We build handling cells for food packing and light assembly lines, and we buy grippers on a yearly framework order. We need a pneumatic gripper with two swinging jaws that fold flat, so that the next part can come straight in.

1. Volume: 300 a year.
2. Each jaw swings 90°, from parallel to flat. The jaws move together and centre the part.
3. Each jaw gives 18 N m at 6 bar, at any angle, gripping from outside or inside.
4. It holds a 2 kg part by friction (0.2) on 100 mm fingers.
5. A swing takes 0.15 s, at one cycle a second. It runs 10 million cycles without regreasing, on H1 food-grade grease.
6. Supply is filtered air at 2 to 8 bar, 5 to 60 °C. The body is marked for 10 bar. Dust must stay out of the drive.
7. At rest, a jaw withstands each of these alone: 203 N toward the base; 48 N m about its swing axis; 86 N m tilting it along that axis; 59 N m twisting it about its own length.
8. Without fingers: at most 190 x 115 mm in plan, 135 mm high closed and 105 mm open, and 3.2 kg.
9. Our flange has four M8 screws on 50 x 92 mm and two 8 mm dowels midway along the 50 mm sides, 92 mm apart, entering 13 mm.
10. Two G1/4 ports, both at one end.
11. Our magnetic switches slide into a dovetail groove, 10.4 mm at the mouth and 3 mm deep, on each side.
12. Our fingers take three M6 screws at (0, 0), (20, -7) and (-20, 7) mm and two 6 mm dowels at (28.5, 4.5) and (-28.5, -4.5) mm; the first number runs along the swing axis.
13. Our fitters must be able to strip it with hand tools.

The maker should be an established pneumatics firm with machining, sheet metal, gear cutting, grinding, moulding and assembly, and regular suppliers of castings, profiles, heat treatment, coatings and seals.

## Design

**Equal torque at every angle**

The grip comes first. 18 N m on a 100 mm finger is 180 N. Two fingers at a friction of 0.2 hold 2 x 0.2 x 180 = 72 N, against 19.6 N for a 2 kg part. That factor of 3.7 is left for acceleration, so 18 N m is the figure to design to.

It has to be there at every angle and in both directions. A single upright piston working two cranks is the simplest drive. Over a 90° swing, though, a crank gives only cos 45° = 71% of its middle torque at both ends, so the cylinder has to be 1.41 times as strong. Its rod also takes area from one side. A rack and toothed wheel keeps the same lever all the way, and a double-ended piston with the rack between its ends has no rod.

I allow 10% for friction, which asks for 20 N m at the wheel. With a pitch radius of 21 mm that is 952 N, and at 0.6 MPa a 45 mm bore gives 954 N.

One rack piston could drive both jaws through gears. It would need twice the area, a 64 mm bore. With 8 mm of floor and 5 mm of roof the body would be 77 mm high instead of 58. The shafts and their cover need another 37 mm, so the open height would be about 114 mm against a limit of 105. I use two 45 mm pistons side by side, one for each jaw. The width is 2 x 45 for the bores, 4 for the web and 2 x 5 for the walls: 104 mm.

The pistons run in opposite directions. Each jaw turns 90° plus 1° past parallel, so that parallel fingers meet the work before the pistons meet their stops. The stroke is 91° on 21 mm, or 33.35 mm.

**Two pistons, two ports**

Both ports sit in one end plate, but each must feed opposite ends of the two bores. Two 4 mm passages run along the web, above and below its thinnest place, with 3.9 mm of wall to each bore. Inside each plate, pairs of 3 mm drillings at 45° join each chamber to its passage. No seal crosses an air hole, and no outside pipe is needed.

The housing is a length of extruded 6063-T6. At 300 a year a die is reasonable, and it gives the passages and the switch grooves over the full length. A casting would need the same bores cut, and its pores could leak where only 2 mm remains behind a switch groove. In sound metal that wall sees 1 MPa x 22.5 / 2 = 11 MPa at 10 bar. The bores are honed, hard anodised and polished.

At the end of a stroke, each plate takes pressure from one bore and the stopped piston from the other. At 10 bar that is 2 x 1,590 N, or 530 N on each of six M5 screws.

**A rack inside a round piston**

The rack is cut straight into a 7075-T6 piston. A separate steel rack would have to be screwed into a hollow piston with only 3.4 mm of metal under the tooth roots. The teeth are module 1.5 with a 25° pressure angle, whose flatter flanks spare the aluminium. They are stubbed to 1.1 mm above the pitch line, which leaves them 12.9 mm wide at the tips.

The teeth push the piston down with 954 x tan 25° = 445 N. A PTFE guide tape at each end takes this, so the metal doesn't rub. Each wheel reaches its rack through a window in the bore. The piston seal stops 2.8 mm short of that window. The guide tape does run partly over it at the open stop, so the window narrows in three steps, and about 1 mm of the tape's width stays held all round.

A 28-tooth wheel of standard form would have a tip radius of 22.5 mm, and the cover lies at 22. I shift the profile by -0.5 and trim the tips to 21.5. Only nine teeth are needed, so the wheel is a sector.

**Shafts 28.5 mm apart**

Two 19-tooth gears of module 1.5 set the shaft spacing and keep the jaws in step. If only one finger touches, the gears carry the other piston's torque: 26.7 N m at 8 bar, or 1,870 N at the teeth. That calls for case-hardened 16MnCr5, which I also use for the sectors. The odd tooth count puts a gap opposite every tooth, so one part serves both shafts, turned half round on its pin.

At this spacing a sector tip (21.5) and a full shaft (7.5) would overlap by 0.5 mm. Each shaft therefore has a flat where its neighbour's sector passes.

The shafts are hardened 420 stainless, ground to 14.97 mm, and run in greased, hard-anodised bores in a 6061-T6 head. Separate bushes with 1.5 mm walls would leave 1 mm of metal in the boss beside the sector. The sector's rim is recessed over that boss, which makes the bearing 8 mm long instead of 3. At 6 bar the teeth and the finger together load it with about 1,010 N on 8 x 15 mm, or 8.4 MPa.

Each jaw is a U with an arm on both sides of the head. A single arm would take the whole 59 N m twist in one short eye. Spring pins of 8 mm hold jaws and wheels to the shafts; they need no ground cross holes in hardened parts. At 48 N m the sector's pin sees 3,200 N on 29 mm² at each shear plane, or 109 MPa.

When the jaw lies flat, its crossbar passes 0.9 mm above the head's flange. Two of the three finger screws swing over the flange, so their heads are sunk 5.5 mm and pass 0.4 mm above it. A rolled 1.5 mm aluminium cover closes the slots in the head, with a foam strip under each lower edge.

**Building and stripping it**

Each piston goes in rack first with one seal fitted, on until its far groove stands out of the bore. It takes its second seal there and is drawn back, so no seal crosses a window. The end plates follow.

The head is built aside: dowels, foam and cover first, then gears and sectors from below, then jaws, shafts and pins, with the jaws held parallel in a jig. One gear's timing mark points toward its jaw's tip and the other's away. With air holding both pistons on their closed stops, the head is lowered into mesh and screwed down.

To strip it, the fitter shuts off the supply, lets the air out of both hoses (at the hand vents, once the check valve described below is fitted), removes the head, drives out the jaw pins, swings the jaws open, takes off the cover and punches out the hub pins through four 7 mm holes. Two hoses and the leads of the buyer's switches are the only lines; there is no wiring in the gripper.

**Check against the brief**

- Volume: 300 a year suits profiles and machining. Not costed.
- Swing: met, 90° plus 1°. Centring: the gears' play of 0.06 mm at 14.25 mm radius lets the jaws differ by about 0.24°. To be tested with fingers.
- Torque: 20 N m before friction at every angle and both ways. The 18 N m leaves 10% for friction, which is assumed: the losses have to be worked out and the torque tested.
- 2 kg part: met at 6 bar if the torque is. At 2 bar the grip is a third or less, at most 24 N against 19.6 N, so a hold there isn't shown. The buyer is still to be asked at what pressure 2 kg is lifted.
- 0.15 s: a 3.3 mm throttle in each port should give about 0.14 s, and two swings fit the one-second cycle. To be tested. There are no buffers, and long, heavy fingers will hit the stops harder. The blow on stops and teeth has to be worked out before release; the buyer must still name the fingers' mass.
- 10 million cycles: to be tested. Wear of the aluminium racks is the main doubt. Their contact pressure and root fatigue have to be worked out; if they fail, steel racks are needed. H1 grease: met.
- Air and temperature: housing and plate screws are lightly stressed at 10 bar, and NBR seals suit 5 to 60 °C. The 10 bar mark isn't in the model yet; the housing must get it. Leakage and free movement at 2 bar are to be tested.
- Dust: closed by cover and foam. To be tested.
- Loads at rest: 86 N m puts 1.5 kN on the short bearing, or 12.5 MPa; 48 N m puts 2.3 kN on the rack and 2.2 kN, or 19 MPa, on the same bearing. All four are to be proof tested. A finger should cover the whole hole pattern, because the sunk screw seats weaken the crossbar. The stress there has to be calculated before the test.
- Size: met, 168 x 104 mm, 120 high closed and 94.9 open over the cover's screws (limits 190 x 115, 135 and 105).
- Mass: met, about 2.9 kg against 3.2 kg.
- Flange, ports and finger holes: met, with four M8 on 50 x 92 mm and two 8 mm holes 92 mm apart, 13 mm deep; two G1/4 in one end plate; 6.3 mm holes at (0, 0) and ±(20, -7), and 6 mm ones at ±(28.5, 4.5).
- Switch grooves: met, 10.4 mm at the mouth and 3 mm deep on each side. Two plain end plates would close both ends of each groove, and a switch would slide in only with a plate off. The same dovetail is therefore milled on through both side edges of the blind plate, where no screw or air drilling lies.
- Hand tools: met, with a hammer, a pin punch, hex keys and a cross-head screwdriver.

The grip is lost when the air is vented. The brief doesn't ask for a hold, and adding one would take a spring or an outside check valve. A 2 kg part falling from a robot can hurt someone, though, so a hold is needed, and it is missed. Before release a double pilot-operated check valve with a hand vent on each side must be fixed on the robot's side of the flange, with short hoses to the two ports. The valve's size and its place on the buyer's robot have to be worked out. The holding time and the 0.15 s swing with this valve have to be worked out and tested. The model doesn't have the valve and its hoses.

design.py (build123d, millimetres) builds the pieces and their assembly, and ends with product, the parts list, where each made piece names the folder of its shop programs. Its other words: bodies: what moves as one, the first standing still; joins: how the copies of a body hold; joints: a tree, each at 0 in the pose drawn; flexible: thin and springy; stops: copies that meet at the end of a range; couples: gears, screws, belts and cables; order: each copy with the way it comes from, and how far; show: about six seconds of the product at work; stands: false if it is held, hung or bolted down; mounted: what a wall, door or bench holds; part_of: the larger machine; in_place: wound, tied or threaded where it sits; yearly: how many are made in a year; spec: the ratings, loads, sizes and flows of such a product; drives: what moves each axis; tools: tool points with their payload.

FILE: design.py
"""Two-jaw radial pneumatic gripper, 45 mm bore: two rack pistons swing two geared jaws through 90 degrees."""
from math import acos, cos, pi, radians, sin, tan

from build123d import *


# Housing
LENGTH, WIDTH, HEIGHT = 152, 104, 58
TOP_CHAMFER, FOOT_CHAMFER = 3.5, 0.5
BORE, BORE_Y, BORE_Z = 45, 24.5, 30.5
GROOVE_MOUTH, GROOVE_DEPTH, GROOVE_FLANK = 10.4, 3, 30
SEAL_LEAD, SEAL_LEAD_ANGLE = 0.8, 20  # lead-in for the piston seals and the spigots' O-rings, wider at its mouth than either
SEAL_LEAD_L = SEAL_LEAD / tan(radians(SEAL_LEAD_ANGLE))
PASSAGE_D, PASSAGE_RISE = 4, 14.3  # two air passages in the web between the bores
SMALL_SEAT_D, SMALL_SEAT_DEPTH = 8.1, 1.4  # seat of the 4.48 x 1.78 O-ring at each end of a passage
WINDOW_W, WINDOW_L, WINDOW_MOUTH_L, WINDOW_STEP = 17, 32, 37, 2.5  # way of each driving wheel to its rack, 0.5 clear of the teeth
THROAT_L, THROAT_STEP = 28.6, 4  # the window's last step, so short that the bore still holds the guide tape at the open stop
WELL_L, WELL_W, WELL_DEPTH = 52, 15, 3.3  # room for the gear wheels
WINDOW_R = 3.5  # corners of the windows and the well
MOUNT_X, MOUNT_Y, MOUNT_D, MOUNT_DEPTH = 25, 46, 8, 13  # 4 x M8 and 2 x 8 H8 in the base
LEAD_IN = 0.3

# Tapped holes: pitch, tap drill, thread depth and drilled depth
M3 = dict(d=3, pitch=0.5, drill=2.5)
M4 = dict(d=4, pitch=0.7, drill=3.3, thread=6, depth=7.5)
M5 = dict(d=5, pitch=0.8, drill=4.2, thread=8.5, depth=10)
M8 = dict(d=MOUNT_D, pitch=1.25, drill=6.8, thread=MOUNT_DEPTH, depth=15)
DRILL_POINT = 140
REAM_RUNOUT = 0.5  # pilot left under a blind reamed hole

# End plates
PLATE_T, PLATE_EDGE = 8, 0.5
SPIGOT_D, SPIGOT_H = 44.85, 5.5  # pilots in the bores and stops of the pistons
RING_GROOVE_D, RING_GROOVE_W, RING_GROOVE_AT = 42.3, 2.3, 2.2  # groove of the 41 x 1.78 O-ring in each spigot, past the lead-in
LINK_D, LINK_DEPTH, LINK_PAST = 3, 5, 0.5  # two drillings at 45 degrees meet in the plate and link a chamber to its passage
PLATE_SCREW_Y, CORNER_SCREW_RISE, MIDDLE_SCREW_RISE = 46, 20, 22  # the blind plate has the same screws
PLATE_HOLE, PLATE_CBORE_D, PLATE_CBORE_DEPTH = 5.3, 9.5, 5
G14 = dict(d=13.157, pitch=1.337, drill=11.8, thread=9.2, depth=11.3)  # G1/4 to ISO 228-1, as deep as an ISO 16030 port
THROTTLE_D = 3.3  # in each port's floor: it holds a stroke to about 0.14 s and softens the blow on the stops
CORD, BIG_RING_ID, SMALL_RING_ID = 1.78, 41, 4.48  # O-rings

# Axes
SHAFT_X, SHAFT_Z = 14.25, 71
SWING, OPENED = 90, 36
OVERTRAVEL = 1  # past parallel, so that parallel fingers meet the work before the pistons meet their stops

# Gearing
MODULE = 1.5
RACK_ANGLE, RACK_BACKLASH = 25, 0.05  # the steeper pressure angle gives flatter flanks, which spare the aluminium rack
RACK_ADDENDUM = 1.1  # stub teeth, 12.9 wide at their tips on the round piston
WHEEL_TEETH, WHEEL_SHIFT, SECTOR_TEETH = 28, -0.5, 9
WHEEL_TIP_D, WHEEL_W, WHEEL_FILLET = 43, 14, 6.5
WHEEL_RECESS_D, WHEEL_RECESS = 31, 5  # the rim overhangs the head's bearing boss
WHEEL_HUB_L, WHEEL_ROOT_R, WHEEL_PIN_Y = 11.5, 0.5, 12
GEAR_ANGLE, GEAR_BACKLASH = 20, 0.03
GEAR_TEETH, GEAR_W, GEAR_HUB_L, GEAR_PIN_Y = 19, 11, 11.5, 11
GEAR_TIP_D = MODULE * (GEAR_TEETH + 2)
MARK_D, MARK_DEPTH, MARK_R = 2, 0.5, 10.2  # timing mark under the tooth that lies in line with the pin
HUB_D, WHEEL_EDGE = 24, 0.5
WHEEL_PIN_ANGLE = SWING / 2  # from the middle tooth, so that every pin of a shaft lies along its jaw
PITCH_R = MODULE * WHEEL_TEETH / 2
RACK_PITCH = pi * MODULE
RACK_LINE = SHAFT_Z - PITCH_R - WHEEL_SHIFT * MODULE - BORE_Z  # above the piston's axis
SECTOR_ANGLE = 360 * SECTOR_TEETH / WHEEL_TEETH
TRAVEL_PER_DEGREE = radians(PITCH_R)
RACK_X = SHAFT_X + OVERTRAVEL / 2 * TRAVEL_PER_DEGREE  # middle tooth gap, from the piston's middle

# Piston
STROKE = round((SWING + OVERTRAVEL) * TRAVEL_PER_DEGREE, 2)
PISTON_L = LENGTH - 2 * SPIGOT_H - STROKE
PISTON_D, CAVITY_D, PISTON_WEB = 44.6, 30, 6
NOSE_D, NOSE_L, NOTCH_Z = 39, 0.8, 13
SEAL_AT, SEAL_GROOVE_D, SEAL_GROOVE_W, SEAL_W, SEAL_FREE_D = 2.5, 36, 3.3, 3, 46.2
TAPE_AT, TAPE_GROOVE_D, TAPE_GROOVE_W, TAPE_W, TAPE_T, TAPE_GAP = 7.3, 41.9, 4.2, 4, 1.5, 1.5
CROWN_L, WAIST_D, RACK_START, RACK_END = 12.9, 35, -10, 38.5
MAGNET_D, MAGNET_H, MAGNET_SEAT_D, MAGNET_FLOOR = 6, 3, 6.1, 19

# Head and cover
FLANGE_L, HEAD_W, FLANGE_T, FLANGE_EDGE, FLANGE_CORNER = 100, 70, 7.6, 0.5, 1
DOME_R = 22
AXLE_H = SHAFT_Z - HEIGHT
SHAFT_BORE = 15  # H7 in the eyes, the hubs and the head's greased bearings
FLANGE_HOLE_X, FLANGE_SCREW_Y, FLANGE_DOWEL_Y = 43, 8, 32
FLANGE_HOLE, FLANGE_CBORE_D, FLANGE_CBORE_DEPTH = 4.3, 7.5, 4.3
DOWEL_D, DOWEL_L = 4, 10
DOWEL_OVER, DOWEL_SEAT_D = 0.01, 3.99  # m6 dowels, pressed into N7 holes in the head
DOWEL_SLIP_D, DOWEL_SLIP_DEPTH = 4.05, 2.7  # they slip into the housing, which keeps 2.4 of wall over the bores
ROOM_X, ROOM_Y, ROOM_DEPTH, ROOM_R = 29.5, 17.5, 26, 4.5  # room for the four hubs
GEAR_ROOF_X, GEAR_ROOF_W, GEAR_ROOF_DEPTH = 26, 13, 29.3  # over the gear wheels' teeth
GEAR_END_X, GEAR_END_W, GEAR_END_DEPTH = 31, 16, 23  # beside them
SIDE_CLEAR = 0.5  # between a wheel's faces and the head
SLOT_IN_X, SLOT_OUT_X, SLOT_OPEN_X, SLOT_DEPTH, SLOT_R = -9, 34.5, 27, 19, 2.7  # slot for each driving wheel's rim
SLOT_FOOT_X, SLOT_FOOT_R = 28, 1.7  # its outer end in the flange
BOSS = 10  # from a shaft's axis to the sides and underside of the boss that makes its outer bearing 8 long
PUNCH_D = 7  # over each hub's pin, under the cover: for driving it out, and for greasing
COVER_T, COVER_W, COVER_GAP, COVER_SCREW_Y = 1.5, 69.4, 1.4, 12.5
COVER_HOLE, COVER_SINK_D = 3.5, 5.6
COVER_SCREW_L, COVER_SCREW_HEAD = 8, 1.65  # M3 x 8 to DIN 965
COVER_SCREW_CONE = (COVER_SINK_D - M3["d"]) / 2
COVER_SCREW_RIM = COVER_SCREW_HEAD - COVER_SCREW_CONE
STRIP_W, STRIP_H = 1.5, 2  # dust seal of closed-cell foam, squeezed 30% under the cover's edge

# Jaw
JAW_W, JAW_L, ARM_R = 100, 49, 12
END_PLAY = 0.15  # of a jaw on the head, 0.09 once both are hard anodised
JAW_GAP = HEAD_W + END_PLAY
ARM_RELIEF, RELIEF_R = 0.25, 8  # beside the crossbar, so that the arms bear on the head only round the shaft
PAD, BAR_FROM, BAR_T = 1, 25, 9
JAW_PIN_Y, PIN_D, JAW_PIN_AT = 43, 8, -11
FINGER_Z, FINGER_SCREW_D, FINGER_DOWEL_D = 37, 6.3, 6  # finger face: 3 x 6.3 and 2 x 6 H8
FINGER_SCREW_STEP, FINGER_DOWEL_STEP = (20, -7), (28.5, 4.5)
FINGER_CBORE_D, FINGER_CBORE_DEPTH = 10.5, 5.5  # for M6 heads to ISO 4762
LONG_PIN, SHORT_PIN, SPRING_PIN_WALL, SPRING_PIN_SLIT = 30, 24, 1.5, 0.8  # DIN 1481 pins
PIN_LEAD = 0.5  # lead-in of the cross holes in shafts and hubs

# Shaft
SHAFT_D, SHAFT_CHAMFER = 14.97, 0.5
FLAT_AT, FLAT_W, FLAT_R = 6, 15, 1  # a flat lets the other shaft's teeth pass and clocks the shaft in jig and gripper
CENTRE_D = 2.5
END_RECESS_D, END_RECESS = 7, 0.3  # marks the end that has the flat

# Hole patterns
BORES = [(side * BORE_Y, BORE_Z) for side in (-1, 1)]
PASSAGES = [(0, BORE_Z + way * PASSAGE_RISE) for way in (-1, 1)]
PLATE_SCREWS = [(side * PLATE_SCREW_Y, BORE_Z + way * (CORNER_SCREW_RISE if side else MIDDLE_SCREW_RISE)) for way in (-1, 1) for side in (way, 0, -way)]
CORNERS = [(1, 1), (1, -1), (-1, -1), (-1, 1)]
FLANGE_SCREWS = [(i * FLANGE_HOLE_X, j * FLANGE_SCREW_Y) for i, j in CORNERS]
FLANGE_DOWELS = [(i * FLANGE_HOLE_X, j * FLANGE_DOWEL_Y) for i, j in CORNERS]
MOUNT_SCREWS = [(i * MOUNT_X, j * MOUNT_Y) for i, j in CORNERS]
MOUNT_DOWELS = [(0, side * MOUNT_Y) for side in (-1, 1)]
COVER_SCREWS = [(0, side * COVER_SCREW_Y) for side in (-1, 1)]
FINGER_SCREWS = [(k * FINGER_SCREW_STEP[0], FINGER_Z + k * FINGER_SCREW_STEP[1]) for k in (-1, 0, 1)]
FINGER_DOWELS = [(k * FINGER_DOWEL_STEP[0], FINGER_Z + k * FINGER_DOWEL_STEP[1]) for k in (-1, 1)]

# The head's pockets, as x0, x1, y0, y1, corner radius, depth
HUB_ROOM = (-ROOM_X, ROOM_X, -ROOM_Y, ROOM_Y, ROOM_R, ROOM_DEPTH)
GEAR_ROOF = (-GEAR_ROOF_X, GEAR_ROOF_X, -GEAR_ROOF_W / 2, GEAR_ROOF_W / 2, ROOM_R, GEAR_ROOF_DEPTH)
GEAR_ENDS = (-GEAR_END_X, GEAR_END_X, -GEAR_END_W / 2, GEAR_END_W / 2, ROOM_R, GEAR_END_DEPTH)
# Those of the front driving wheel; the rear wheel's are turned 180 degrees
SLOT_Y0, SLOT_Y1 = -BORE_Y - WHEEL_W / 2 - SIDE_CLEAR, -BORE_Y + WHEEL_W / 2 + SIDE_CLEAR
WEB_ROOM = (2 * SHAFT_X - ROOM_X, ROOM_X, SLOT_Y0 + WHEEL_RECESS, 2 * ROOM_R - ROOM_Y, ROOM_R, ROOM_DEPTH)
SLOT_INNER = (SLOT_IN_X, SHAFT_X - BOSS, SLOT_Y0, SLOT_R - ROOM_Y, SLOT_R, SLOT_DEPTH)
SLOT_OUTER = (SHAFT_X + BOSS, SLOT_OUT_X, SLOT_Y0, SLOT_Y1, SLOT_R, SLOT_DEPTH)
SLOT_FOOT = (SLOT_FOOT_X, SHAFT_X + DOME_R, SLOT_Y0, SLOT_Y1, SLOT_FOOT_R, FLANGE_T)
SLOT_UNDER = (SLOT_IN_X, SLOT_OUT_X, SLOT_Y0, SLOT_Y1, SLOT_R, AXLE_H - BOSS)

# The shaft's four cross holes are parallel, and square to its flat
SHAFT_HOLES = [-JAW_PIN_Y, -WHEEL_PIN_Y, GEAR_PIN_Y, JAW_PIN_Y]
PUNCH_HOLES = [(side * SHAFT_X, side * y) for side in (1, -1) for y in (-WHEEL_PIN_Y, GEAR_PIN_Y)]

ON_BASE = (Align.CENTER, Align.CENTER, Align.MIN)
HANGING = (Align.CENTER, Align.CENTER, Align.MAX)
HALF_TURN = Rot(0, 0, 180)


def turned(points, axis=Axis.Z):
    """A solid of revolution from its half section in the XZ plane."""
    with BuildPart() as solid:
        with BuildSketch(Plane.XZ):
            Polygon(*points, align=None)
        revolve(axis=axis)
    return solid.part


def tapped_hole(size, point_angle=DRILL_POINT):
    """A blind tapped hole below z = 0: the thread at its major diameter, then the tap drill and its point."""
    r, core = size["d"] / 2, size["drill"] / 2
    point = core * tan(radians(90 - point_angle / 2))
    return turned([(0, 0), (r + LEAD_IN, 0), (r, -LEAD_IN), (r, -size["thread"]), (core, -size["thread"]), (core, -size["depth"]), (0, -size["depth"] - point)])


def reaming_drill(d):
    return round(d - 0.2, 1)


def dowel_hole(d, depth):
    """A blind reamed hole below z = 0, with its lead-in and the flat-bottomed pilot under it."""
    r, pilot = d / 2, reaming_drill(d) / 2
    return turned([(0, 0), (r + LEAD_IN, 0), (r, -LEAD_IN), (r, -depth), (pilot, -depth), (pilot, -depth - REAM_RUNOUT), (0, -depth - REAM_RUNOUT)])


def through_hole(d, length, lead=LEAD_IN):
    """A through hole along z, centred, with a lead-in at each end."""
    r, h = d / 2, length / 2
    return turned([(0, h), (r + lead, h), (r, h - lead), (r, lead - h), (r + lead, -h), (0, -h)])


def body_outline(grooves, stock=0):
    """The section of the housing and the end plates, as (y, z), with stock on top and base."""
    w, flare = WIDTH / 2, GROOVE_DEPTH * tan(radians(GROOVE_FLANK))
    low, high = BORE_Z - GROOVE_MOUTH / 2, BORE_Z + GROOVE_MOUTH / 2
    dovetail = [(w, low), (w - GROOVE_DEPTH, low - flare), (w - GROOVE_DEPTH, high + flare), (w, high)] if grooves else []
    half = [(w - FOOT_CHAMFER - stock, -stock), (w, FOOT_CHAMFER), *dovetail, (w, HEIGHT - TOP_CHAMFER), (w - TOP_CHAMFER - stock, HEIGHT + stock)]
    return half + [(-y, z) for y, z in reversed(half)]


def make_housing():
    end = [(LENGTH / 2 - SEAL_LEAD_L, BORE / 2), (LENGTH / 2, BORE / 2 + SEAL_LEAD), (LENGTH / 2, 0)]
    cylinder = turned([(-x, r) for x, r in reversed(end)] + end, Axis.X)
    m4, m5, m8 = tapped_hole(M4), tapped_hole(M5), tapped_hole(M8)
    head_dowel, base_dowel = dowel_hole(DOWEL_SLIP_D, DOWEL_SLIP_DEPTH), dowel_hole(MOUNT_D, MOUNT_DEPTH)
    top, base = Plane.XY.offset(HEIGHT), Plane((0, 0, 0), (1, 0, 0), (0, 0, -1))
    with BuildPart() as housing:
        with BuildSketch(Plane.YZ):
            Polygon(*body_outline(grooves=True), align=None)
            with Locations(*PASSAGES):
                Circle(PASSAGE_D / 2, mode=Mode.SUBTRACT)
        extrude(amount=LENGTH / 2, both=True)
        with Locations(*[(0, y, z) for y, z in BORES]):
            add(cylinder, mode=Mode.SUBTRACT)
        for way in (1, -1):
            face = Plane((way * LENGTH / 2, 0, 0), (0, way, 0), (way, 0, 0))
            with Locations(face), Locations(*PASSAGES):
                Hole(SMALL_SEAT_D / 2, SMALL_SEAT_DEPTH)
            with Locations(face), Locations(*PLATE_SCREWS):
                add(m5, mode=Mode.SUBTRACT)
        # Windows to the racks, stepped so that the seals never reach them and the guide tapes never leave the bore
        for length, depth in ((WINDOW_MOUTH_L, WINDOW_STEP), (WINDOW_L, THROAT_STEP), (THROAT_L, HEIGHT - BORE_Z)):
            with BuildSketch(top):
                with Locations((SHAFT_X, -BORE_Y), (-SHAFT_X, BORE_Y)):
                    RectangleRounded(length, WINDOW_W, WINDOW_R)
            extrude(amount=-depth, mode=Mode.SUBTRACT)
        with BuildSketch(top):
            RectangleRounded(WELL_L, WELL_W, WINDOW_R)
        extrude(amount=-WELL_DEPTH, mode=Mode.SUBTRACT)
        for face, places, hole in ((top, FLANGE_SCREWS, m4), (top, FLANGE_DOWELS, head_dowel), (base, MOUNT_SCREWS, m8), (base, MOUNT_DOWELS, base_dowel)):
            with Locations(face), Locations(*places):
                add(hole, mode=Mode.SUBTRACT)
    return housing.part


def link_drillings():
    """Mouth, direction and depth of the drillings that lead from each spigot's face, under its O-ring, to a passage."""
    drillings = []
    for bore, passage in zip(BORES, reversed(PASSAGES)):
        outward = (Vector(passage) - Vector(bore)).normalized()
        apex = Vector(*passage, LINK_DEPTH) - outward * LINK_DEPTH
        for run, rise in ((outward, LINK_DEPTH + SPIGOT_H), (-outward, LINK_DEPTH)):
            slope = (run + Vector(0, 0, 1)) * rise
            drillings.append((apex - slope, slope.normalized(), slope.length + LINK_PAST))
    return drillings


def make_blind_plate(grooves=True):
    """Its inner face lies on z = 0, and its spigots point down."""
    r, floor, groove_end = SPIGOT_D / 2, RING_GROOVE_D / 2, RING_GROOVE_AT + RING_GROOVE_W
    spigot = turned([(0, 0), (r, 0), (r, -RING_GROOVE_AT), (floor, -RING_GROOVE_AT), (floor, -groove_end), (r, -groove_end),
                     (r, LEAD_IN - SPIGOT_H), (r - LEAD_IN, -SPIGOT_H), (0, -SPIGOT_H)])
    point = LINK_D / 2 / tan(radians(DRILL_POINT / 2))
    links = [Plane(mouth, z_dir=along) * turned([(0, -LINK_D), (LINK_D / 2, -LINK_D), (LINK_D / 2, depth), (0, depth + point)])
             for mouth, along, depth in link_drillings()]
    with BuildPart() as plate:
        with BuildSketch():
            Polygon(*body_outline(grooves=False), align=None)
        extrude(amount=PLATE_T)
        chamfer(plate.edges().group_by(Axis.Z)[-1], PLATE_EDGE)
        if grooves:
            # The housing's dovetails run on through this plate, so that the switches slide in from its end
            with BuildSketch():
                Polygon(*body_outline(grooves=True), align=None)
            extrude(amount=PLATE_T, mode=Mode.INTERSECT)
        with Locations(*BORES):
            add(spigot)
        with Locations(Plane.XY.offset(PLATE_T)), Locations(*PLATE_SCREWS):
            CounterBoreHole(PLATE_HOLE / 2, PLATE_CBORE_D / 2, PLATE_CBORE_DEPTH)
        # The blind plate is the ported one turned half round, so each port's air crosses to the far end of the other bore
        for link in links:
            add(link, mode=Mode.SUBTRACT)
    return plate.part


def make_ported_plate():
    blank, port = make_blind_plate(grooves=False), tapped_hole(G14, point_angle=180)
    with BuildPart() as plate:
        add(blank)
        with Locations(Plane.XY.offset(PLATE_T)), Locations(*BORES):
            add(port, mode=Mode.SUBTRACT)
            Hole(THROTTLE_D / 2)
    return plate.part


def piston_crown():
    """The outline of a piston's end, as (distance from the end, diameter)."""
    def groove(at, width, d):
        return [(at, PISTON_D), (at, d), (at + width, d), (at + width, PISTON_D)]

    return [(0, NOSE_D), (NOSE_L, NOSE_D), (NOSE_L, PISTON_D - 2 * LEAD_IN), (NOSE_L + LEAD_IN, PISTON_D),
            *groove(SEAL_AT, SEAL_GROOVE_W, SEAL_GROOVE_D), *groove(TAPE_AT, TAPE_GROOVE_W, TAPE_GROOVE_D)]


def make_piston():
    half, flank = PISTON_L / 2, tan(radians(RACK_ANGLE))
    crown = [(half - at, d / 2) for at, d in piston_crown()]
    cavity = [(PISTON_WEB / 2, 0), (PISTON_WEB / 2, CAVITY_D / 2), (half, CAVITY_D / 2)]
    waist = [(CROWN_L - half, PISTON_D / 2), (CROWN_L - half, WAIST_D / 2), (RACK_START, WAIST_D / 2), (RACK_START, PISTON_D / 2)]
    gap, root, tip = (RACK_PITCH / 2 + RACK_BACKLASH) / 2, -1.25 * MODULE, RACK_ADDENDUM
    with BuildPart() as piston:
        with BuildSketch(Plane.XZ):
            Polygon(*[(-x, r) for x, r in cavity + crown], *waist, *reversed(cavity + crown), align=None)
        revolve(axis=Axis.X)
        with BuildSketch(Plane.XZ):
            # The rack's top land and tooth gaps
            with Locations((RACK_START, RACK_LINE + tip)):
                Rectangle(RACK_END - RACK_START, MODULE, align=Align.MIN)
            with Locations((RACK_X, RACK_LINE)), GridLocations(RACK_PITCH, 0, SECTOR_TEETH, 1):
                Polygon((-gap - root * flank, root), (gap + root * flank, root), (gap + tip * flank, tip), (-gap - tip * flank, tip), align=None)
            # Notches let the air past a nose that rests on its stop, and clock the piston, teeth up, as it is pushed in
            with Locations((half - NOSE_L, NOTCH_Z), (-half, NOTCH_Z)):
                Rectangle(NOSE_L, NOSE_D / 2, align=Align.MIN)
        extrude(amount=PISTON_D / 2, both=True, mode=Mode.SUBTRACT)
        with BuildSketch(Plane.XZ.offset(MAGNET_FLOOR)):
            Circle(MAGNET_SEAT_D / 2)
        extrude(amount=2 * MAGNET_H, mode=Mode.SUBTRACT)
    return piston.part


def dome(radius, foot):
    """The outline that wraps both shafts at that radius and runs down to the height foot."""
    with BuildSketch() as outline:
        with Locations((0, foot)):
            Rectangle(2 * (SHAFT_X + radius), AXLE_H + radius - foot, align=(Align.CENTER, Align.MIN))
        fillet(outline.vertices().group_by(Axis.Y)[-1], radius)
    return outline.sketch


def head_section():
    crown = dome(DOME_R, 0)
    with BuildSketch() as section:
        Rectangle(FLANGE_L, FLANGE_T, align=(Align.CENTER, Align.MIN))
        chamfer(section.vertices().group_by(Axis.Y)[-1], FLANGE_EDGE)
        add(crown)
    return section.sketch


def make_head():
    section = head_section()
    bearing, dowel = through_hole(SHAFT_BORE, HEAD_W), through_hole(DOWEL_SEAT_D, FLANGE_T)
    top = Plane.XY.offset(AXLE_H + DOME_R)
    with BuildPart() as head:
        with BuildSketch(Plane.XZ):
            add(section)
        extrude(amount=HEAD_W / 2, both=True)
        with BuildSketch():
            with GridLocations(FLANGE_L, HEAD_W, 2, 2):
                RegularPolygon(FLANGE_CORNER, 4)
        extrude(amount=FLANGE_T, mode=Mode.SUBTRACT)
        # Each shaft runs in 8 mm beside its driving wheel and in 17.5 mm at its other end
        with Locations((SHAFT_X, 0, AXLE_H), (-SHAFT_X, 0, AXLE_H)):
            add(bearing, rotation=(90, 0, 0), mode=Mode.SUBTRACT)
        # The gear room, open to the housing
        for count, pockets in ((1, (HUB_ROOM, GEAR_ROOF, GEAR_ENDS)), (2, (WEB_ROOM, SLOT_UNDER, SLOT_INNER, SLOT_OUTER, SLOT_FOOT))):
            for x0, x1, y0, y1, r, depth in pockets:
                with BuildSketch():
                    with PolarLocations(0, count), Locations((x0, y0)):
                        RectangleRounded(x1 - x0, y1 - y0, r, align=Align.MIN)
                extrude(amount=depth, mode=Mode.SUBTRACT)
        # Each wheel's slot opens through the dome, so that the teeth sweep close under the cover
        with BuildSketch(Plane.XY.offset(FLANGE_T)):
            with PolarLocations(0, 2), Locations((SLOT_OPEN_X, SLOT_Y0)):
                RectangleRounded(FLANGE_L / 2 - SLOT_OPEN_X, SLOT_Y1 - SLOT_Y0, ROOM_R, align=Align.MIN)
        extrude(amount=AXLE_H + DOME_R, mode=Mode.SUBTRACT)
        with Locations(Plane.XY.offset(FLANGE_T)), Locations(*FLANGE_SCREWS):
            CounterBoreHole(FLANGE_HOLE / 2, FLANGE_CBORE_D / 2, FLANGE_CBORE_DEPTH, FLANGE_T)
        with Locations(Plane.XY.offset(FLANGE_T / 2)), Locations(*FLANGE_DOWELS):
            add(dowel, mode=Mode.SUBTRACT)
        with Locations(top), Locations(*PUNCH_HOLES):
            Hole(PUNCH_D / 2)
        with Locations(top), Locations(*COVER_SCREWS):
            CounterSinkHole(M3["d"] / 2, M3["d"] / 2 + LEAD_IN, counter_sink_angle=90)
    return head.part


def make_cover():
    outside, inside = dome(DOME_R + COVER_T, FLANGE_T + COVER_GAP), dome(DOME_R, 0)
    with BuildPart() as cover:
        with BuildSketch(Plane.XZ):
            add(outside)
            add(inside, mode=Mode.SUBTRACT)
        extrude(amount=COVER_W / 2, both=True)
        with Locations(Plane.XY.offset(AXLE_H + DOME_R + COVER_T)), Locations(*COVER_SCREWS):
            CounterSinkHole(COVER_HOLE / 2, COVER_SINK_D / 2, counter_sink_angle=90)
    return cover.part


def make_seal_profile():
    with BuildPart() as strip:
        Box(STRIP_W, COVER_W, STRIP_H)
    return strip.part


def jaw_section():
    """An arm seen along its shaft, with the pad on its inner side."""
    with BuildSketch() as section:
        Circle(ARM_R)
        Polygon((-ARM_R, 0), (ARM_R, 0), (ARM_R, JAW_L), (-ARM_R - PAD, JAW_L), (-ARM_R - PAD, BAR_FROM), (-ARM_R, BAR_FROM - PAD / 2), align=None)
    return section.sketch


def make_jaw():
    section, eye = jaw_section(), through_hole(SHAFT_BORE, JAW_W)
    screw, dowel = through_hole(FINGER_SCREW_D, BAR_T), through_hole(FINGER_DOWEL_D, BAR_T)
    with BuildPart() as jaw:
        with BuildSketch(Plane.XZ):
            add(section)
        extrude(amount=JAW_W / 2, both=True)
        # Between the arms only the crossbar is left
        with Locations((0, 0, BAR_FROM)):
            Box(JAW_L, JAW_GAP, JAW_L, align=HANGING, mode=Mode.SUBTRACT)
        for face in (Plane.YZ.offset(BAR_T / 2), Plane.YZ.rotated((0, 0, 180)).offset(BAR_T / 2)):
            with BuildSketch(face):
                with Locations((0, BAR_FROM - RELIEF_R)):
                    RectangleRounded(JAW_GAP + 2 * ARM_RELIEF, JAW_L, RELIEF_R, align=(Align.CENTER, Align.MIN))
            extrude(amount=ARM_R, mode=Mode.SUBTRACT)
        add(eye, rotation=(90, 0, 0), mode=Mode.SUBTRACT)
        with Locations((0, JAW_PIN_Y, JAW_L), (0, -JAW_PIN_Y, JAW_L)):
            CounterSinkHole(PIN_D / 2, PIN_D / 2 + LEAD_IN, counter_sink_angle=90)
        for places, hole in ((FINGER_SCREWS, screw), (FINGER_DOWELS, dowel)):
            with Locations(Plane.YZ), Locations(*places):
                add(hole, mode=Mode.SUBTRACT)
        # The two screw heads that swing down over the flange are sunk; the inner seat opens to the bar's edge
        with BuildSketch(Plane.YZ.offset(BAR_T / 2)):
            with Locations(*FINGER_SCREWS[1:]):
                Circle(FINGER_CBORE_D / 2)
            with Locations(FINGER_SCREWS[-1]):
                Rectangle(FINGER_CBORE_D, FINGER_CBORE_D, align=(Align.CENTER, Align.MAX))
        extrude(amount=-FINGER_CBORE_DEPTH, mode=Mode.SUBTRACT)
    return jaw.part


def make_shaft():
    """Its flat faces +x, away from the jaw's tip."""
    r, half, cone = SHAFT_D / 2, JAW_W / 2, CENTRE_D / 2 / tan(radians(30))
    plain_end = [(0, cone - half), (CENTRE_D / 2, -half), (r - SHAFT_CHAMFER, -half), (r, SHAFT_CHAMFER - half)]
    marked_end = [(r, half - SHAFT_CHAMFER), (r - SHAFT_CHAMFER, half), (END_RECESS_D / 2, half), (END_RECESS_D / 2, half - END_RECESS),
                  (CENTRE_D / 2, half - END_RECESS), (0, half - END_RECESS - cone)]
    pin_hole = through_hole(PIN_D, SHAFT_D, PIN_LEAD)
    with BuildPart() as shaft:
        with BuildSketch(Plane.XZ):
            Polygon(*plain_end, *marked_end, align=None)
        revolve(axis=Axis.Z)
        with BuildSketch(Plane.XZ):
            with Locations((FLAT_AT, BORE_Y)):
                RectangleRounded(r, FLAT_W, FLAT_R, align=(Align.MIN, Align.CENTER))
        extrude(amount=r, both=True, mode=Mode.SUBTRACT)
        with Locations(*[(0, 0, z) for z in SHAFT_HOLES]):
            add(pin_hole, rotation=(0, 90, 0), mode=Mode.SUBTRACT)
    return shaft.part


def tooth_gap(teeth, shift, pressure_angle, backlash):
    """The gap between two involute teeth, centred on +x."""
    angle, pitch_r = radians(pressure_angle), MODULE * teeth / 2
    base, root, tip = pitch_r * cos(angle), pitch_r + (shift - 1.25) * MODULE, pitch_r + (shift + 1.1) * MODULE
    thickness = MODULE * (pi / 2 + 2 * shift * tan(angle)) - backlash

    def flank(r):
        roll = acos(min(base / r, 1))
        half = pi / teeth - thickness / (2 * pitch_r) - (tan(angle) - angle) + (tan(roll) - roll)
        return r * cos(half), r * sin(half)

    points = [flank(base + (tip - base) * (k / 6) ** 2) for k in range(7)]
    with BuildSketch() as gap:
        with BuildLine():
            Polyline((root, 0), (root, flank(root)[1]), points[0])
            Spline(*points)
            Line(points[-1], (points[-1][0] + MODULE, 0))
            mirror(about=Plane.XZ)
        make_face()
    return gap.sketch


def sector_blank():
    with BuildSketch() as blank:
        with BuildLine():
            rim = CenterArc((0, 0), WHEEL_TIP_D / 2, -SECTOR_ANGLE / 2, SECTOR_ANGLE)
            Polyline(rim @ 1, (0, 0), rim @ 0)
        make_face()
        Circle(HUB_D / 2)
        fillet(blank.vertices().group_by(Axis.X)[-2], WHEEL_FILLET)
    return blank.sketch


def make_driving_wheel():
    """The rim is centred on z = 0, with the recess below and the hub above."""
    half, tip, hub, recess = WHEEL_W / 2, WHEEL_TIP_D / 2, HUB_D / 2, WHEEL_RECESS_D / 2
    low, high = WHEEL_RECESS - half, half + WHEEL_HUB_L
    edges, roots = [(recess, -half), (tip, -half), (tip, half), (hub, high)], [(recess, low), (hub, half)]
    blank, gap = sector_blank(), tooth_gap(WHEEL_TEETH, WHEEL_SHIFT, RACK_ANGLE, RACK_BACKLASH)
    bore, pin_hole = through_hole(SHAFT_BORE, high - low, WHEEL_EDGE), through_hole(PIN_D, HUB_D, PIN_LEAD)
    with BuildPart() as wheel:
        with BuildSketch(Plane.XZ) as section:
            Polygon((0, low), (recess, low), (recess, -half), (tip, -half), (tip, half), (hub, half), (hub, high), (0, high), align=None)
            chamfer([section.vertices().sort_by_distance(corner)[0] for corner in edges], WHEEL_EDGE)
            fillet([section.vertices().sort_by_distance(corner)[0] for corner in roots], WHEEL_ROOT_R)
        revolve(axis=Axis.Z)
        with BuildSketch():
            add(blank)
        extrude(amount=high, both=True, mode=Mode.INTERSECT)
        with BuildSketch():
            with PolarLocations(0, SECTOR_TEETH + 1, -SECTOR_ANGLE / 2, SECTOR_ANGLE, endpoint=True):
                add(gap)
        extrude(amount=half, both=True, mode=Mode.SUBTRACT)
        with Locations((0, 0, (low + high) / 2)):
            add(bore, mode=Mode.SUBTRACT)
        with Locations(Location((0, 0, BORE_Y - WHEEL_PIN_Y), (0, 0, WHEEL_PIN_ANGLE))):
            add(pin_hole, rotation=(0, 90, 0), mode=Mode.SUBTRACT)
    return wheel.part


def make_gear_wheel():
    gap = tooth_gap(GEAR_TEETH, 0, GEAR_ANGLE, GEAR_BACKLASH)
    bore, pin_hole = through_hole(SHAFT_BORE, GEAR_W + GEAR_HUB_L, WHEEL_EDGE), through_hole(PIN_D, HUB_D, PIN_LEAD)
    mark = turned([(0, 0), (MARK_D / 2, 0), (MARK_D / 2, MARK_DEPTH), (0, MARK_DEPTH + MARK_D / 2 / tan(radians(DRILL_POINT / 2)))])
    with BuildPart() as gear:
        with BuildSketch():
            Circle(GEAR_TIP_D / 2)
            with PolarLocations(0, GEAR_TEETH, 180 / GEAR_TEETH):
                add(gap, mode=Mode.SUBTRACT)
        extrude(amount=GEAR_W / 2, both=True)
        with BuildSketch(Plane.XY.offset(GEAR_W / 2)):
            Circle(HUB_D / 2)
        extrude(amount=GEAR_HUB_L)
        chamfer(gear.edges().group_by(Axis.Z)[-1], WHEEL_EDGE)
        with Locations((0, 0, GEAR_HUB_L / 2)):
            add(bore, mode=Mode.SUBTRACT)
        with Locations((0, 0, GEAR_PIN_Y)):
            add(pin_hole, rotation=(0, 90, 0), mode=Mode.SUBTRACT)
        with Locations((MARK_R, 0, -GEAR_W / 2)):
            add(mark, mode=Mode.SUBTRACT)
    return gear.part


# Bought parts


def make_cap_screw(d, length, head_d, key):
    with BuildPart() as screw:
        Cylinder(head_d / 2, d, align=ON_BASE)
        chamfer(screw.edges().group_by(Axis.Z)[-1], d / 12)
        Cylinder(d / 2, length, align=HANGING)
        chamfer(screw.edges().group_by(Axis.Z)[0], d / 8)
        with BuildSketch(Plane.XY.offset(d)):
            RegularPolygon(key / 2, 6, major_radius=False)
        extrude(amount=-0.55 * d, mode=Mode.SUBTRACT)
    return screw.part


def make_cover_screw(recess_d=3, recess_tip=0.8, recess_depth=1.6, recess_w=0.6):
    r, head, length = M3["d"] / 2, COVER_SINK_D / 2, COVER_SCREW_L
    with BuildPart() as screw:
        with BuildSketch(Plane.XZ):
            Polygon((0, 0), (head, 0), (head, -COVER_SCREW_RIM), (r, -COVER_SCREW_HEAD), (r, LEAD_IN - length), (r - LEAD_IN, -length), (0, -length), align=None)
        revolve(axis=Axis.Z)
        for plane in (Plane.XZ, Plane.YZ):
            with BuildSketch(plane):
                Polygon((-recess_d / 2, 0), (-recess_tip / 2, -recess_depth), (recess_tip / 2, -recess_depth), (recess_d / 2, 0), align=None)
            extrude(amount=recess_w / 2, both=True, mode=Mode.SUBTRACT)
    return screw.part


def make_dowel(d, length):
    with BuildPart() as dowel:
        Cylinder((d + DOWEL_OVER) / 2, length, align=ON_BASE)
        chamfer(dowel.edges().filter_by(GeomType.CIRCLE), d / 10)
    return dowel.part


def make_spring_pin(length):
    with BuildPart() as pin:
        Cylinder(PIN_D / 2, length, align=ON_BASE)
        chamfer(pin.edges().filter_by(GeomType.CIRCLE), SPRING_PIN_WALL / 2)
        Hole(PIN_D / 2 - SPRING_PIN_WALL)
        Box(PIN_D, SPRING_PIN_SLIT, length, align=(Align.MIN, Align.CENTER, Align.MIN), mode=Mode.SUBTRACT)
    return pin.part


def make_o_ring(bore):
    with BuildPart() as ring:
        Torus((bore + CORD) / 2, CORD / 2)
    return ring.part


def make_piston_seal():
    with BuildPart() as seal:
        with BuildSketch(Plane.XZ):
            with Locations(((SEAL_GROOVE_D + SEAL_FREE_D) / 4, 0)):
                RectangleRounded((SEAL_FREE_D - SEAL_GROOVE_D) / 2, SEAL_W, 0.4 * SEAL_W)
                with Locations((0, SEAL_W / 2), (0, -SEAL_W / 2)):
                    Circle(SEAL_W / 4, mode=Mode.SUBTRACT)
        revolve(axis=Axis.Z)
    return seal.part


def make_guide_tape():
    with BuildPart() as tape:
        with BuildSketch():
            Circle(TAPE_GROOVE_D / 2 + TAPE_T)
            Circle(TAPE_GROOVE_D / 2, mode=Mode.SUBTRACT)
            Rectangle(TAPE_GAP, BORE, align=(Align.CENTER, Align.MIN), mode=Mode.SUBTRACT)
        extrude(amount=TAPE_W / 2, both=True)
    return tape.part


def make_magnet():
    with BuildPart() as magnet:
        Cylinder(MAGNET_D / 2, MAGNET_H, align=ON_BASE)
        chamfer(magnet.edges().filter_by(GeomType.CIRCLE), 0.15)
    return magnet.part


# Places. Copy 1 is the right jaw with the front piston; copy 2 is turned half round
SIDES = [Location(), HALF_TURN]
PISTON_X = ((SWING - OVERTRAVEL) / 2 - OPENED) * TRAVEL_PER_DEGREE
JAWS = [side * Location((SHAFT_X, 0, SHAFT_Z), (0, OPENED, 0)) for side in SIDES]
AXLES = [jaw * Rot(-90, 0, 90) for jaw in JAWS]
PISTONS = [side * Pos(PISTON_X, -BORE_Y, BORE_Z) for side in SIDES]
ENDS = [side * Location(Plane.YZ.offset(LENGTH / 2)) for side in SIDES]


def in_grooves(at, width):
    return [place * Location((way * (PISTON_L / 2 - at - width / 2), 0, 0), (0, 90, 0)) for place in PISTONS for way in (1, -1)]

if __name__ == "__main__":
    piston, jaw, shaft, wheel, gear = make_piston(), make_jaw(), make_shaft(), make_driving_wheel(), make_gear_wheel()
    seal, tape, magnet, strip = make_piston_seal(), make_guide_tape(), make_magnet(), make_seal_profile()
    big_ring, small_ring = make_o_ring(RING_GROOVE_D), make_o_ring(SMALL_RING_ID)  # the large ring is stretched 3% onto its groove
    plate_screw, head_screw, cover_screw = make_cap_screw(5, 10, 8.5, 4), make_cap_screw(4, 8, 7, 3), make_cover_screw()
    head_dowel, jaw_pin, hub_pin = make_dowel(DOWEL_D, DOWEL_L), make_spring_pin(LONG_PIN), make_spring_pin(SHORT_PIN)
    assembly = Compound(children=[
        Location() * make_housing(),  # Housing-1
        ENDS[0] * make_ported_plate(),  # Ported plate-1
        ENDS[1] * make_blind_plate(),  # Blind plate-1
        *[end * Pos(y, z, -RING_GROOVE_AT - RING_GROOVE_W / 2) * big_ring for end in ENDS for y, z in BORES],  # Bore O-ring
        *[end * Pos(y, z, -SMALL_SEAT_DEPTH / 2) * small_ring for end in ENDS for y, z in PASSAGES],  # Passage O-ring
        *[end * Pos(y, z, PLATE_T - PLATE_CBORE_DEPTH) * plate_screw for end in ENDS for y, z in PLATE_SCREWS],  # Plate screw
        *[place * piston for place in PISTONS],  # Piston
        *[place * seal for place in in_grooves(SEAL_AT, SEAL_GROOVE_W)],  # Piston seal
        *[place * tape for place in in_grooves(TAPE_AT, TAPE_GROOVE_W)],  # Guide tape
        *[place * Location((0, -MAGNET_FLOOR, 0), (90, 0, 0)) * magnet for place in PISTONS],  # Magnet
        Pos(0, 0, HEIGHT) * make_head(),  # Head-1
        *[Pos(x, y, HEIGHT + FLANGE_T - DOWEL_L) * head_dowel for x, y in FLANGE_DOWELS],  # Head dowel
        *[Pos(x, y, HEIGHT + FLANGE_T - FLANGE_CBORE_DEPTH) * head_screw for x, y in FLANGE_SCREWS],  # Head screw
        *[place * jaw for place in JAWS],  # Jaw
        *[place * Pos(0, y, JAW_PIN_AT) * jaw_pin for place in JAWS for y in (-JAW_PIN_Y, JAW_PIN_Y)],  # Jaw pin
        *[place * shaft for place in AXLES],  # Shaft
        *[place * Location((0, 0, -BORE_Y), (0, 0, -WHEEL_PIN_ANGLE)) * wheel for place in AXLES],  # Driving wheel
        *[place * Location((-SHORT_PIN / 2, 0, -WHEEL_PIN_Y), (0, 90, 0)) * hub_pin for place in AXLES],  # Wheel dowel
        *[place * turn * gear for place, turn in zip(AXLES, SIDES)],  # Gear wheel
        *[place * Location((-SHORT_PIN / 2, 0, GEAR_PIN_Y), (0, 90, 0)) * hub_pin for place in AXLES],  # Gear pin
        *[side * Pos(SHAFT_X + DOME_R + STRIP_W / 2, 0, HEIGHT + FLANGE_T + STRIP_H / 2) * strip for side in SIDES],  # Seal profile
        Pos(0, 0, HEIGHT) * make_cover(),  # Cover-1
        *[Pos(x, y, SHAFT_Z + DOME_R + COVER_T + COVER_SCREW_RIM) * cover_screw for x, y in COVER_SCREWS],  # Cover screw
    ])


def copies(name, *numbers):
    return [f"{name}-{n}" for n in numbers]


def pair(name, n):
    """The two copies that belong to side n."""
    return copies(name, 2 * n - 1, 2 * n)


def way(place, direction):
    """A direction of a placed piece, in the product's frame."""
    return list((place * Pos(direction)).position - place.position)


def on_jaw(x, y, z):
    """A point of the right jaw, in the product's frame."""
    return list((JAWS[0] * Pos(x, y, z)).position)


RATED_BAR, PEAK_BAR, MARKED_BAR, RATED_TORQUE, CLOSING_TIME = 6, 8, 10, 18, 0.15
STATIC_F, STATIC_MX, STATIC_MY, STATIC_MZ, FINGER_L = 203, 48, 86, 59, 100  # limits of a jaw at rest in N and N m, and a usual finger
PISTON_FORCE = round(RATED_BAR / 10 * pi * BORE**2 / 4)
JAW_RANGE = [-OVERTRAVEL - OPENED, SWING - OPENED]
PISTON_RANGE = [angle * TRAVEL_PER_DEGREE for angle in JAW_RANGE]
FINGER_POINT = on_jaw(-BAR_T / 2, 0, FINGER_Z)
PORT_X, FAR_X = LENGTH / 2 + PLATE_T - 1, SPIGOT_H + 1 - LENGTH / 2
RED, DARK = "#f0384a anodised aluminium", "#505052 anodised aluminium"

# Supply: filtered air at 2 to 8 bar. The front port opens the jaws, the rear port closes them; there is no wiring
product = {
    "name": "Two-jaw radial pneumatic gripper, 45 mm bore",
    "yearly": 300,
    "part_of": "handling robot",
    "stands": False,
    "mounted": ["Housing-1"],
    "pieces": {
        "Housing": {"folder": "housing", "material": "aluminium 6063-T6", "finish": DARK},
        "Ported plate": {"folder": "ported_plate", "material": "aluminium 6061-T6", "finish": RED},
        "Blind plate": {"folder": "blind_plate", "material": "aluminium 6061-T6", "finish": RED},
        "Piston": {"folder": "piston", "material": "aluminium 7075-T6", "finish": "#7c7c78 anodised aluminium"},
        "Head": {"folder": "head", "material": "aluminium 6061-T6", "finish": DARK},
        "Cover": {"folder": "cover", "material": "aluminium 5052-H32", "finish": RED},
        "Seal profile": {"folder": "seal_profile", "material": "foam", "finish": "black rubber"},  # self-adhesive closed-cell NBR
        "Jaw": {"folder": "jaw", "material": "aluminium 6061-T6", "finish": DARK},
        "Shaft": {"folder": "shaft", "material": "stainless steel 420", "finish": "stainless steel"},
        "Driving wheel": {"folder": "driving_wheel", "material": "case-hardening steel 16MnCr5", "finish": "steel"},
        "Gear wheel": {"folder": "gear_wheel", "material": "case-hardening steel 16MnCr5", "finish": "steel"},
        "Piston seal": {"bought": "double-acting piston seal 45x36x3 NBR, 10 bar", "material": "rubber NBR", "finish": "black rubber"},
        "Guide tape": {"bought": "PTFE piston guide tape 4x1.5", "material": "PTFE", "finish": "#8a6a3c plastic", "flexible": True},
        "Bore O-ring": {"bought": f"ORING {BIG_RING_ID}x{CORD}", "material": "rubber NBR"},
        "Passage O-ring": {"bought": f"ORING {SMALL_RING_ID}x{CORD}", "material": "rubber NBR"},
        "Magnet": {"bought": "MAGNET 6x3"},
        # All screws are A2 and go in with medium-strength threadlocker, which the joins leave out
        "Plate screw": {"bought": "ISO4762 M5x10", "finish": "stainless steel"},
        "Head screw": {"bought": "ISO4762 M4x8", "finish": "stainless steel"},
        "Cover screw": {"bought": "DIN 965 countersunk screw M3x8 A2", "material": "stainless steel 304", "finish": "stainless steel",
                        "threads": [{"male": True, "d": 3, "pitch": 0.5, "from": [0, 0, -COVER_SCREW_HEAD], "to": [0, 0, -COVER_SCREW_L]}]},
        "Head dowel": {"bought": "DIN 6325 hardened dowel pin 4x10", "material": "bearing steel 100Cr6", "finish": "steel"},
        # Spring pins are drawn as fitted; free, they are about 0.6 larger
        "Jaw pin": {"bought": "DIN 1481 spring pin 8x30", "material": "spring steel", "finish": "blackened steel"},
        "Wheel dowel": {"bought": "DIN 1481 spring pin 8x24", "material": "spring steel", "finish": "blackened steel"},
        "Gear pin": {"bought": "DIN 1481 spring pin 8x24", "material": "spring steel", "finish": "blackened steel"},
    },
    "bodies": {
        "housing": ["Housing-1"],
        **{name: [f"{piece}-{n}" for piece in ("Jaw", "Shaft", "Driving wheel", "Gear wheel", "Wheel dowel", "Gear pin")] + pair("Jaw pin", n)
           for n, name in ((1, "right jaw"), (2, "left jaw"))},
        **{name: [f"Piston-{n}", f"Magnet-{n}", *pair("Piston seal", n), *pair("Guide tape", n)] for n, name in ((1, "front piston"), (2, "rear piston"))},
    },
    "joins": [
        *[[dowel, "Head-1", "press"] for dowel in copies("Head dowel", 1, 2, 3, 4)],
        *[[pin, f"{piece}-{n}", "press"] for n in (1, 2) for pin in pair("Jaw pin", n) for piece in ("Jaw", "Shaft")],
        *[[f"Wheel dowel-{n}", f"{piece}-{n}", "press"] for n in (1, 2) for piece in ("Driving wheel", "Shaft")],
        *[[f"Gear pin-{n}", f"{piece}-{n}", "press"] for n in (1, 2) for piece in ("Gear wheel", "Shaft")],
        *[[f"Magnet-{n}", f"Piston-{n}", "glue"] for n in (1, 2)],
        *[[f"Seal profile-{n}", "Head-1", "glue"] for n in (1, 2)],
    ],
    "joints": [
        {"name": "right jaw", "type": "hinge", "on": "housing", "moves": "right jaw", "at": [SHAFT_X, 0, SHAFT_Z], "axis": [0, 1, 0], "range": JAW_RANGE},
        {"name": "left jaw", "type": "hinge", "on": "housing", "moves": "left jaw", "at": [-SHAFT_X, 0, SHAFT_Z], "axis": [0, -1, 0], "range": JAW_RANGE},
        {"name": "front piston", "type": "slide", "on": "housing", "moves": "front piston", "at": [PISTON_X, -BORE_Y, BORE_Z], "axis": [-1, 0, 0], "range": PISTON_RANGE},
        {"name": "rear piston", "type": "slide", "on": "housing", "moves": "rear piston", "at": [-PISTON_X, BORE_Y, BORE_Z], "axis": [1, 0, 0], "range": PISTON_RANGE},
    ],
    "couples": [
        {"follows": "right jaw", "drive": "front piston", "ratio": 1 / TRAVEL_PER_DEGREE, "between": ["Driving wheel-1", "Piston-1"]},
        {"follows": "left jaw", "drive": "right jaw", "ratio": 1, "between": ["Gear wheel-2", "Gear wheel-1"]},
        {"follows": "rear piston", "drive": "left jaw", "ratio": TRAVEL_PER_DEGREE, "between": ["Piston-2", "Driving wheel-2"]},
    ],
    "stops": [
        {"joint": "front piston", "at": PISTON_RANGE[0], "between": ["Piston-1", "Ported plate-1"]},
        {"joint": "front piston", "at": PISTON_RANGE[1], "between": ["Piston-1", "Blind plate-1"]},
        {"joint": "rear piston", "at": PISTON_RANGE[0], "between": ["Piston-2", "Blind plate-1"]},
        {"joint": "rear piston", "at": PISTON_RANGE[1], "between": ["Piston-2", "Ported plate-1"]},
    ],
    # Each piston gives 954 N at 6 bar: 20 N m at its wheel, and about 18 N m at the jaw after friction
    "drives": [{"joint": joint, "by": ["Housing-1", f"Piston-{n}"], "rated": PISTON_FORCE, "peak": PISTON_FORCE * PEAK_BAR / RATED_BAR, "speed": STROKE / CLOSING_TIME}
               for n, joint in ((1, "front piston"), (2, "rear piston"))],
    "tools": [{"on": "Jaw-1", "at": FINGER_POINT, "payload_kg": 2}],
    # Bores, seals, tapes, racks, teeth, bearings and the head's thrust faces get H1 food-grade grease as they go in, good for 10 million cycles
    "order": [
        {"put": ["Housing-1"]},
        # No seal crosses an edge: each piston goes in rack first, on out of the far end to take its second seal, and back
        # The tapes' joints lie to the side, so that their ends pass clear of the window on the way in
        *[step for n, side in ((1, -1), (2, 1)) for step in (
            {"group": f"piston {n}", "steps": [
                {"put": [f"Piston-{n}"]},
                {"put": [f"Magnet-{n}"], "from": [0, side, 0], "travel": 10},
                {"put": pair("Guide tape", n), "in_place": "wound"},
                {"put": [f"Piston seal-{2 * n}"], "from": [side, 0, 0], "travel": 15}]},
            {"put": [f"@piston {n}"], "from": [side, 0, 0], "travel": LENGTH},
            {"put": [f"Piston seal-{2 * n - 1}"], "from": [-side, 0, 0], "travel": 40})],
        *[step for n, side, plate in ((1, 1, "Ported plate-1"), (2, -1, "Blind plate-1")) for step in (
            {"group": f"end {n}", "steps": [
                {"put": [plate]},
                {"put": pair("Bore O-ring", n), "from": [-side, 0, 0], "travel": 10}]},
            {"put": pair("Passage O-ring", n), "from": [side, 0, 0], "travel": 10},
            {"put": [f"@end {n}"], "from": [side, 0, 0], "travel": 20},
            {"put": copies("Plate screw", *range(6 * n - 5, 6 * n + 1)), "from": [side, 0, 0], "travel": 20})],
        {"group": "head", "steps": [
            {"put": ["Head-1"]},
            {"put": copies("Head dowel", 1, 2, 3, 4), "from": [0, 0, -1], "travel": 15},
            {"put": copies("Seal profile", 1, 2), "from": [0, 0, 1], "travel": 30},
            {"put": ["Cover-1"], "from": [0, 0, 1], "travel": 30},
            {"put": copies("Cover screw", 1, 2), "from": [0, 0, 1], "travel": 15},
            # One gear wheel's mark points toward its jaw's tip and the other's away from it; with both alike, the second pin cannot enter
            {"group": "gear pair", "steps": [{"put": ["Gear wheel-1"]}, {"put": ["Gear wheel-2"], "from": [0, -1, 0], "travel": 15}]},
            {"put": ["@gear pair"], "from": [0, 0, -1], "travel": 35},
            {"put": copies("Driving wheel", 1, 2), "from": [0, 0, -1], "travel": 35},
            *[step for n, jaw, axle in zip((1, 2), JAWS, AXLES) for step in (
                {"put": [f"Jaw-{n}"], "from": way(jaw, (0, 0, 1)), "travel": 45},
                {"put": [f"Shaft-{n}"], "from": way(axle, (0, 0, -1)), "travel": JAW_W + 5},
                {"put": [f"Wheel dowel-{n}"], "from": way(axle, (1, 0, 0)), "travel": 40},
                {"put": [f"Gear pin-{n}"], "from": way(axle, (1, 0, 0)), "travel": 40},
                {"put": pair("Jaw pin", n), "from": way(jaw, (0, 0, 1)), "travel": 65})]]},
        # Timing: a flat bar in each window squares the rack, air at the rear port holds both pistons on their closed stops, and the head goes on with its jaws closed
        {"put": ["@head"], "from": [0, 0, 1], "travel": 30},
        # The jaws are closed first, so that a straight driver reaches these
        {"put": copies("Head screw", 1, 2, 3, 4), "from": [0, 0, 1], "travel": 14},
    ],
    "show": [
        {"move": {"front piston": PISTON_RANGE[1]}, "seconds": 1},
        {"move": {"front piston": PISTON_RANGE[0]}, "seconds": 1.5},
        {"move": {"front piston": PISTON_RANGE[1]}, "seconds": 1.2},
        {"move": {"front piston": PISTON_RANGE[0]}, "seconds": 1.2},
        {"move": {"front piston": 0}, "seconds": 1},
    ],
    "spec": {
        "grams": 2700,
        "size": [LENGTH + 2 * PLATE_T, WIDTH, None],
        "mates": [["Ported plate-1", "G1/4"], ["Housing-1", "M8"]],
        # Each way ends in the far chamber and is vented back through its own port; its narrowest places are the drillings in the plates
        "flows": [{"of": "air", "bar": PEAK_BAR, "in": [PORT_X, y, z], "out": [FAR_X, -y, z], "bore": 2.5} for y, z in BORES],
        "work": [{"drive": "front piston", "by": "fluid", "out": "right jaw", "travel": SWING, "newtons": 1000 * RATED_TORQUE, "rated": PISTON_FORCE}],
        "loads": [{"in": "Housing-1", "bar": MARKED_BAR}, {"joint": "right jaw", "newton_metres": STATIC_MX},
                  {"on": "Jaw-1", "newtons": STATIC_F, "way": [0, 0, -1], "at": FINGER_POINT},
                  {"on": "Jaw-1", "newtons": 1000 * STATIC_MY / FINGER_L, "way": [0, 1, 0], "at": on_jaw(-BAR_T / 2, 0, FINGER_L)},
                  {"on": "Jaw-1", "newtons": 1000 * STATIC_MZ / FINGER_L, "way": way(JAWS[0], (1, 0, 0)), "at": on_jaw(-BAR_T / 2, FINGER_L, FINGER_Z)}],
    },
}
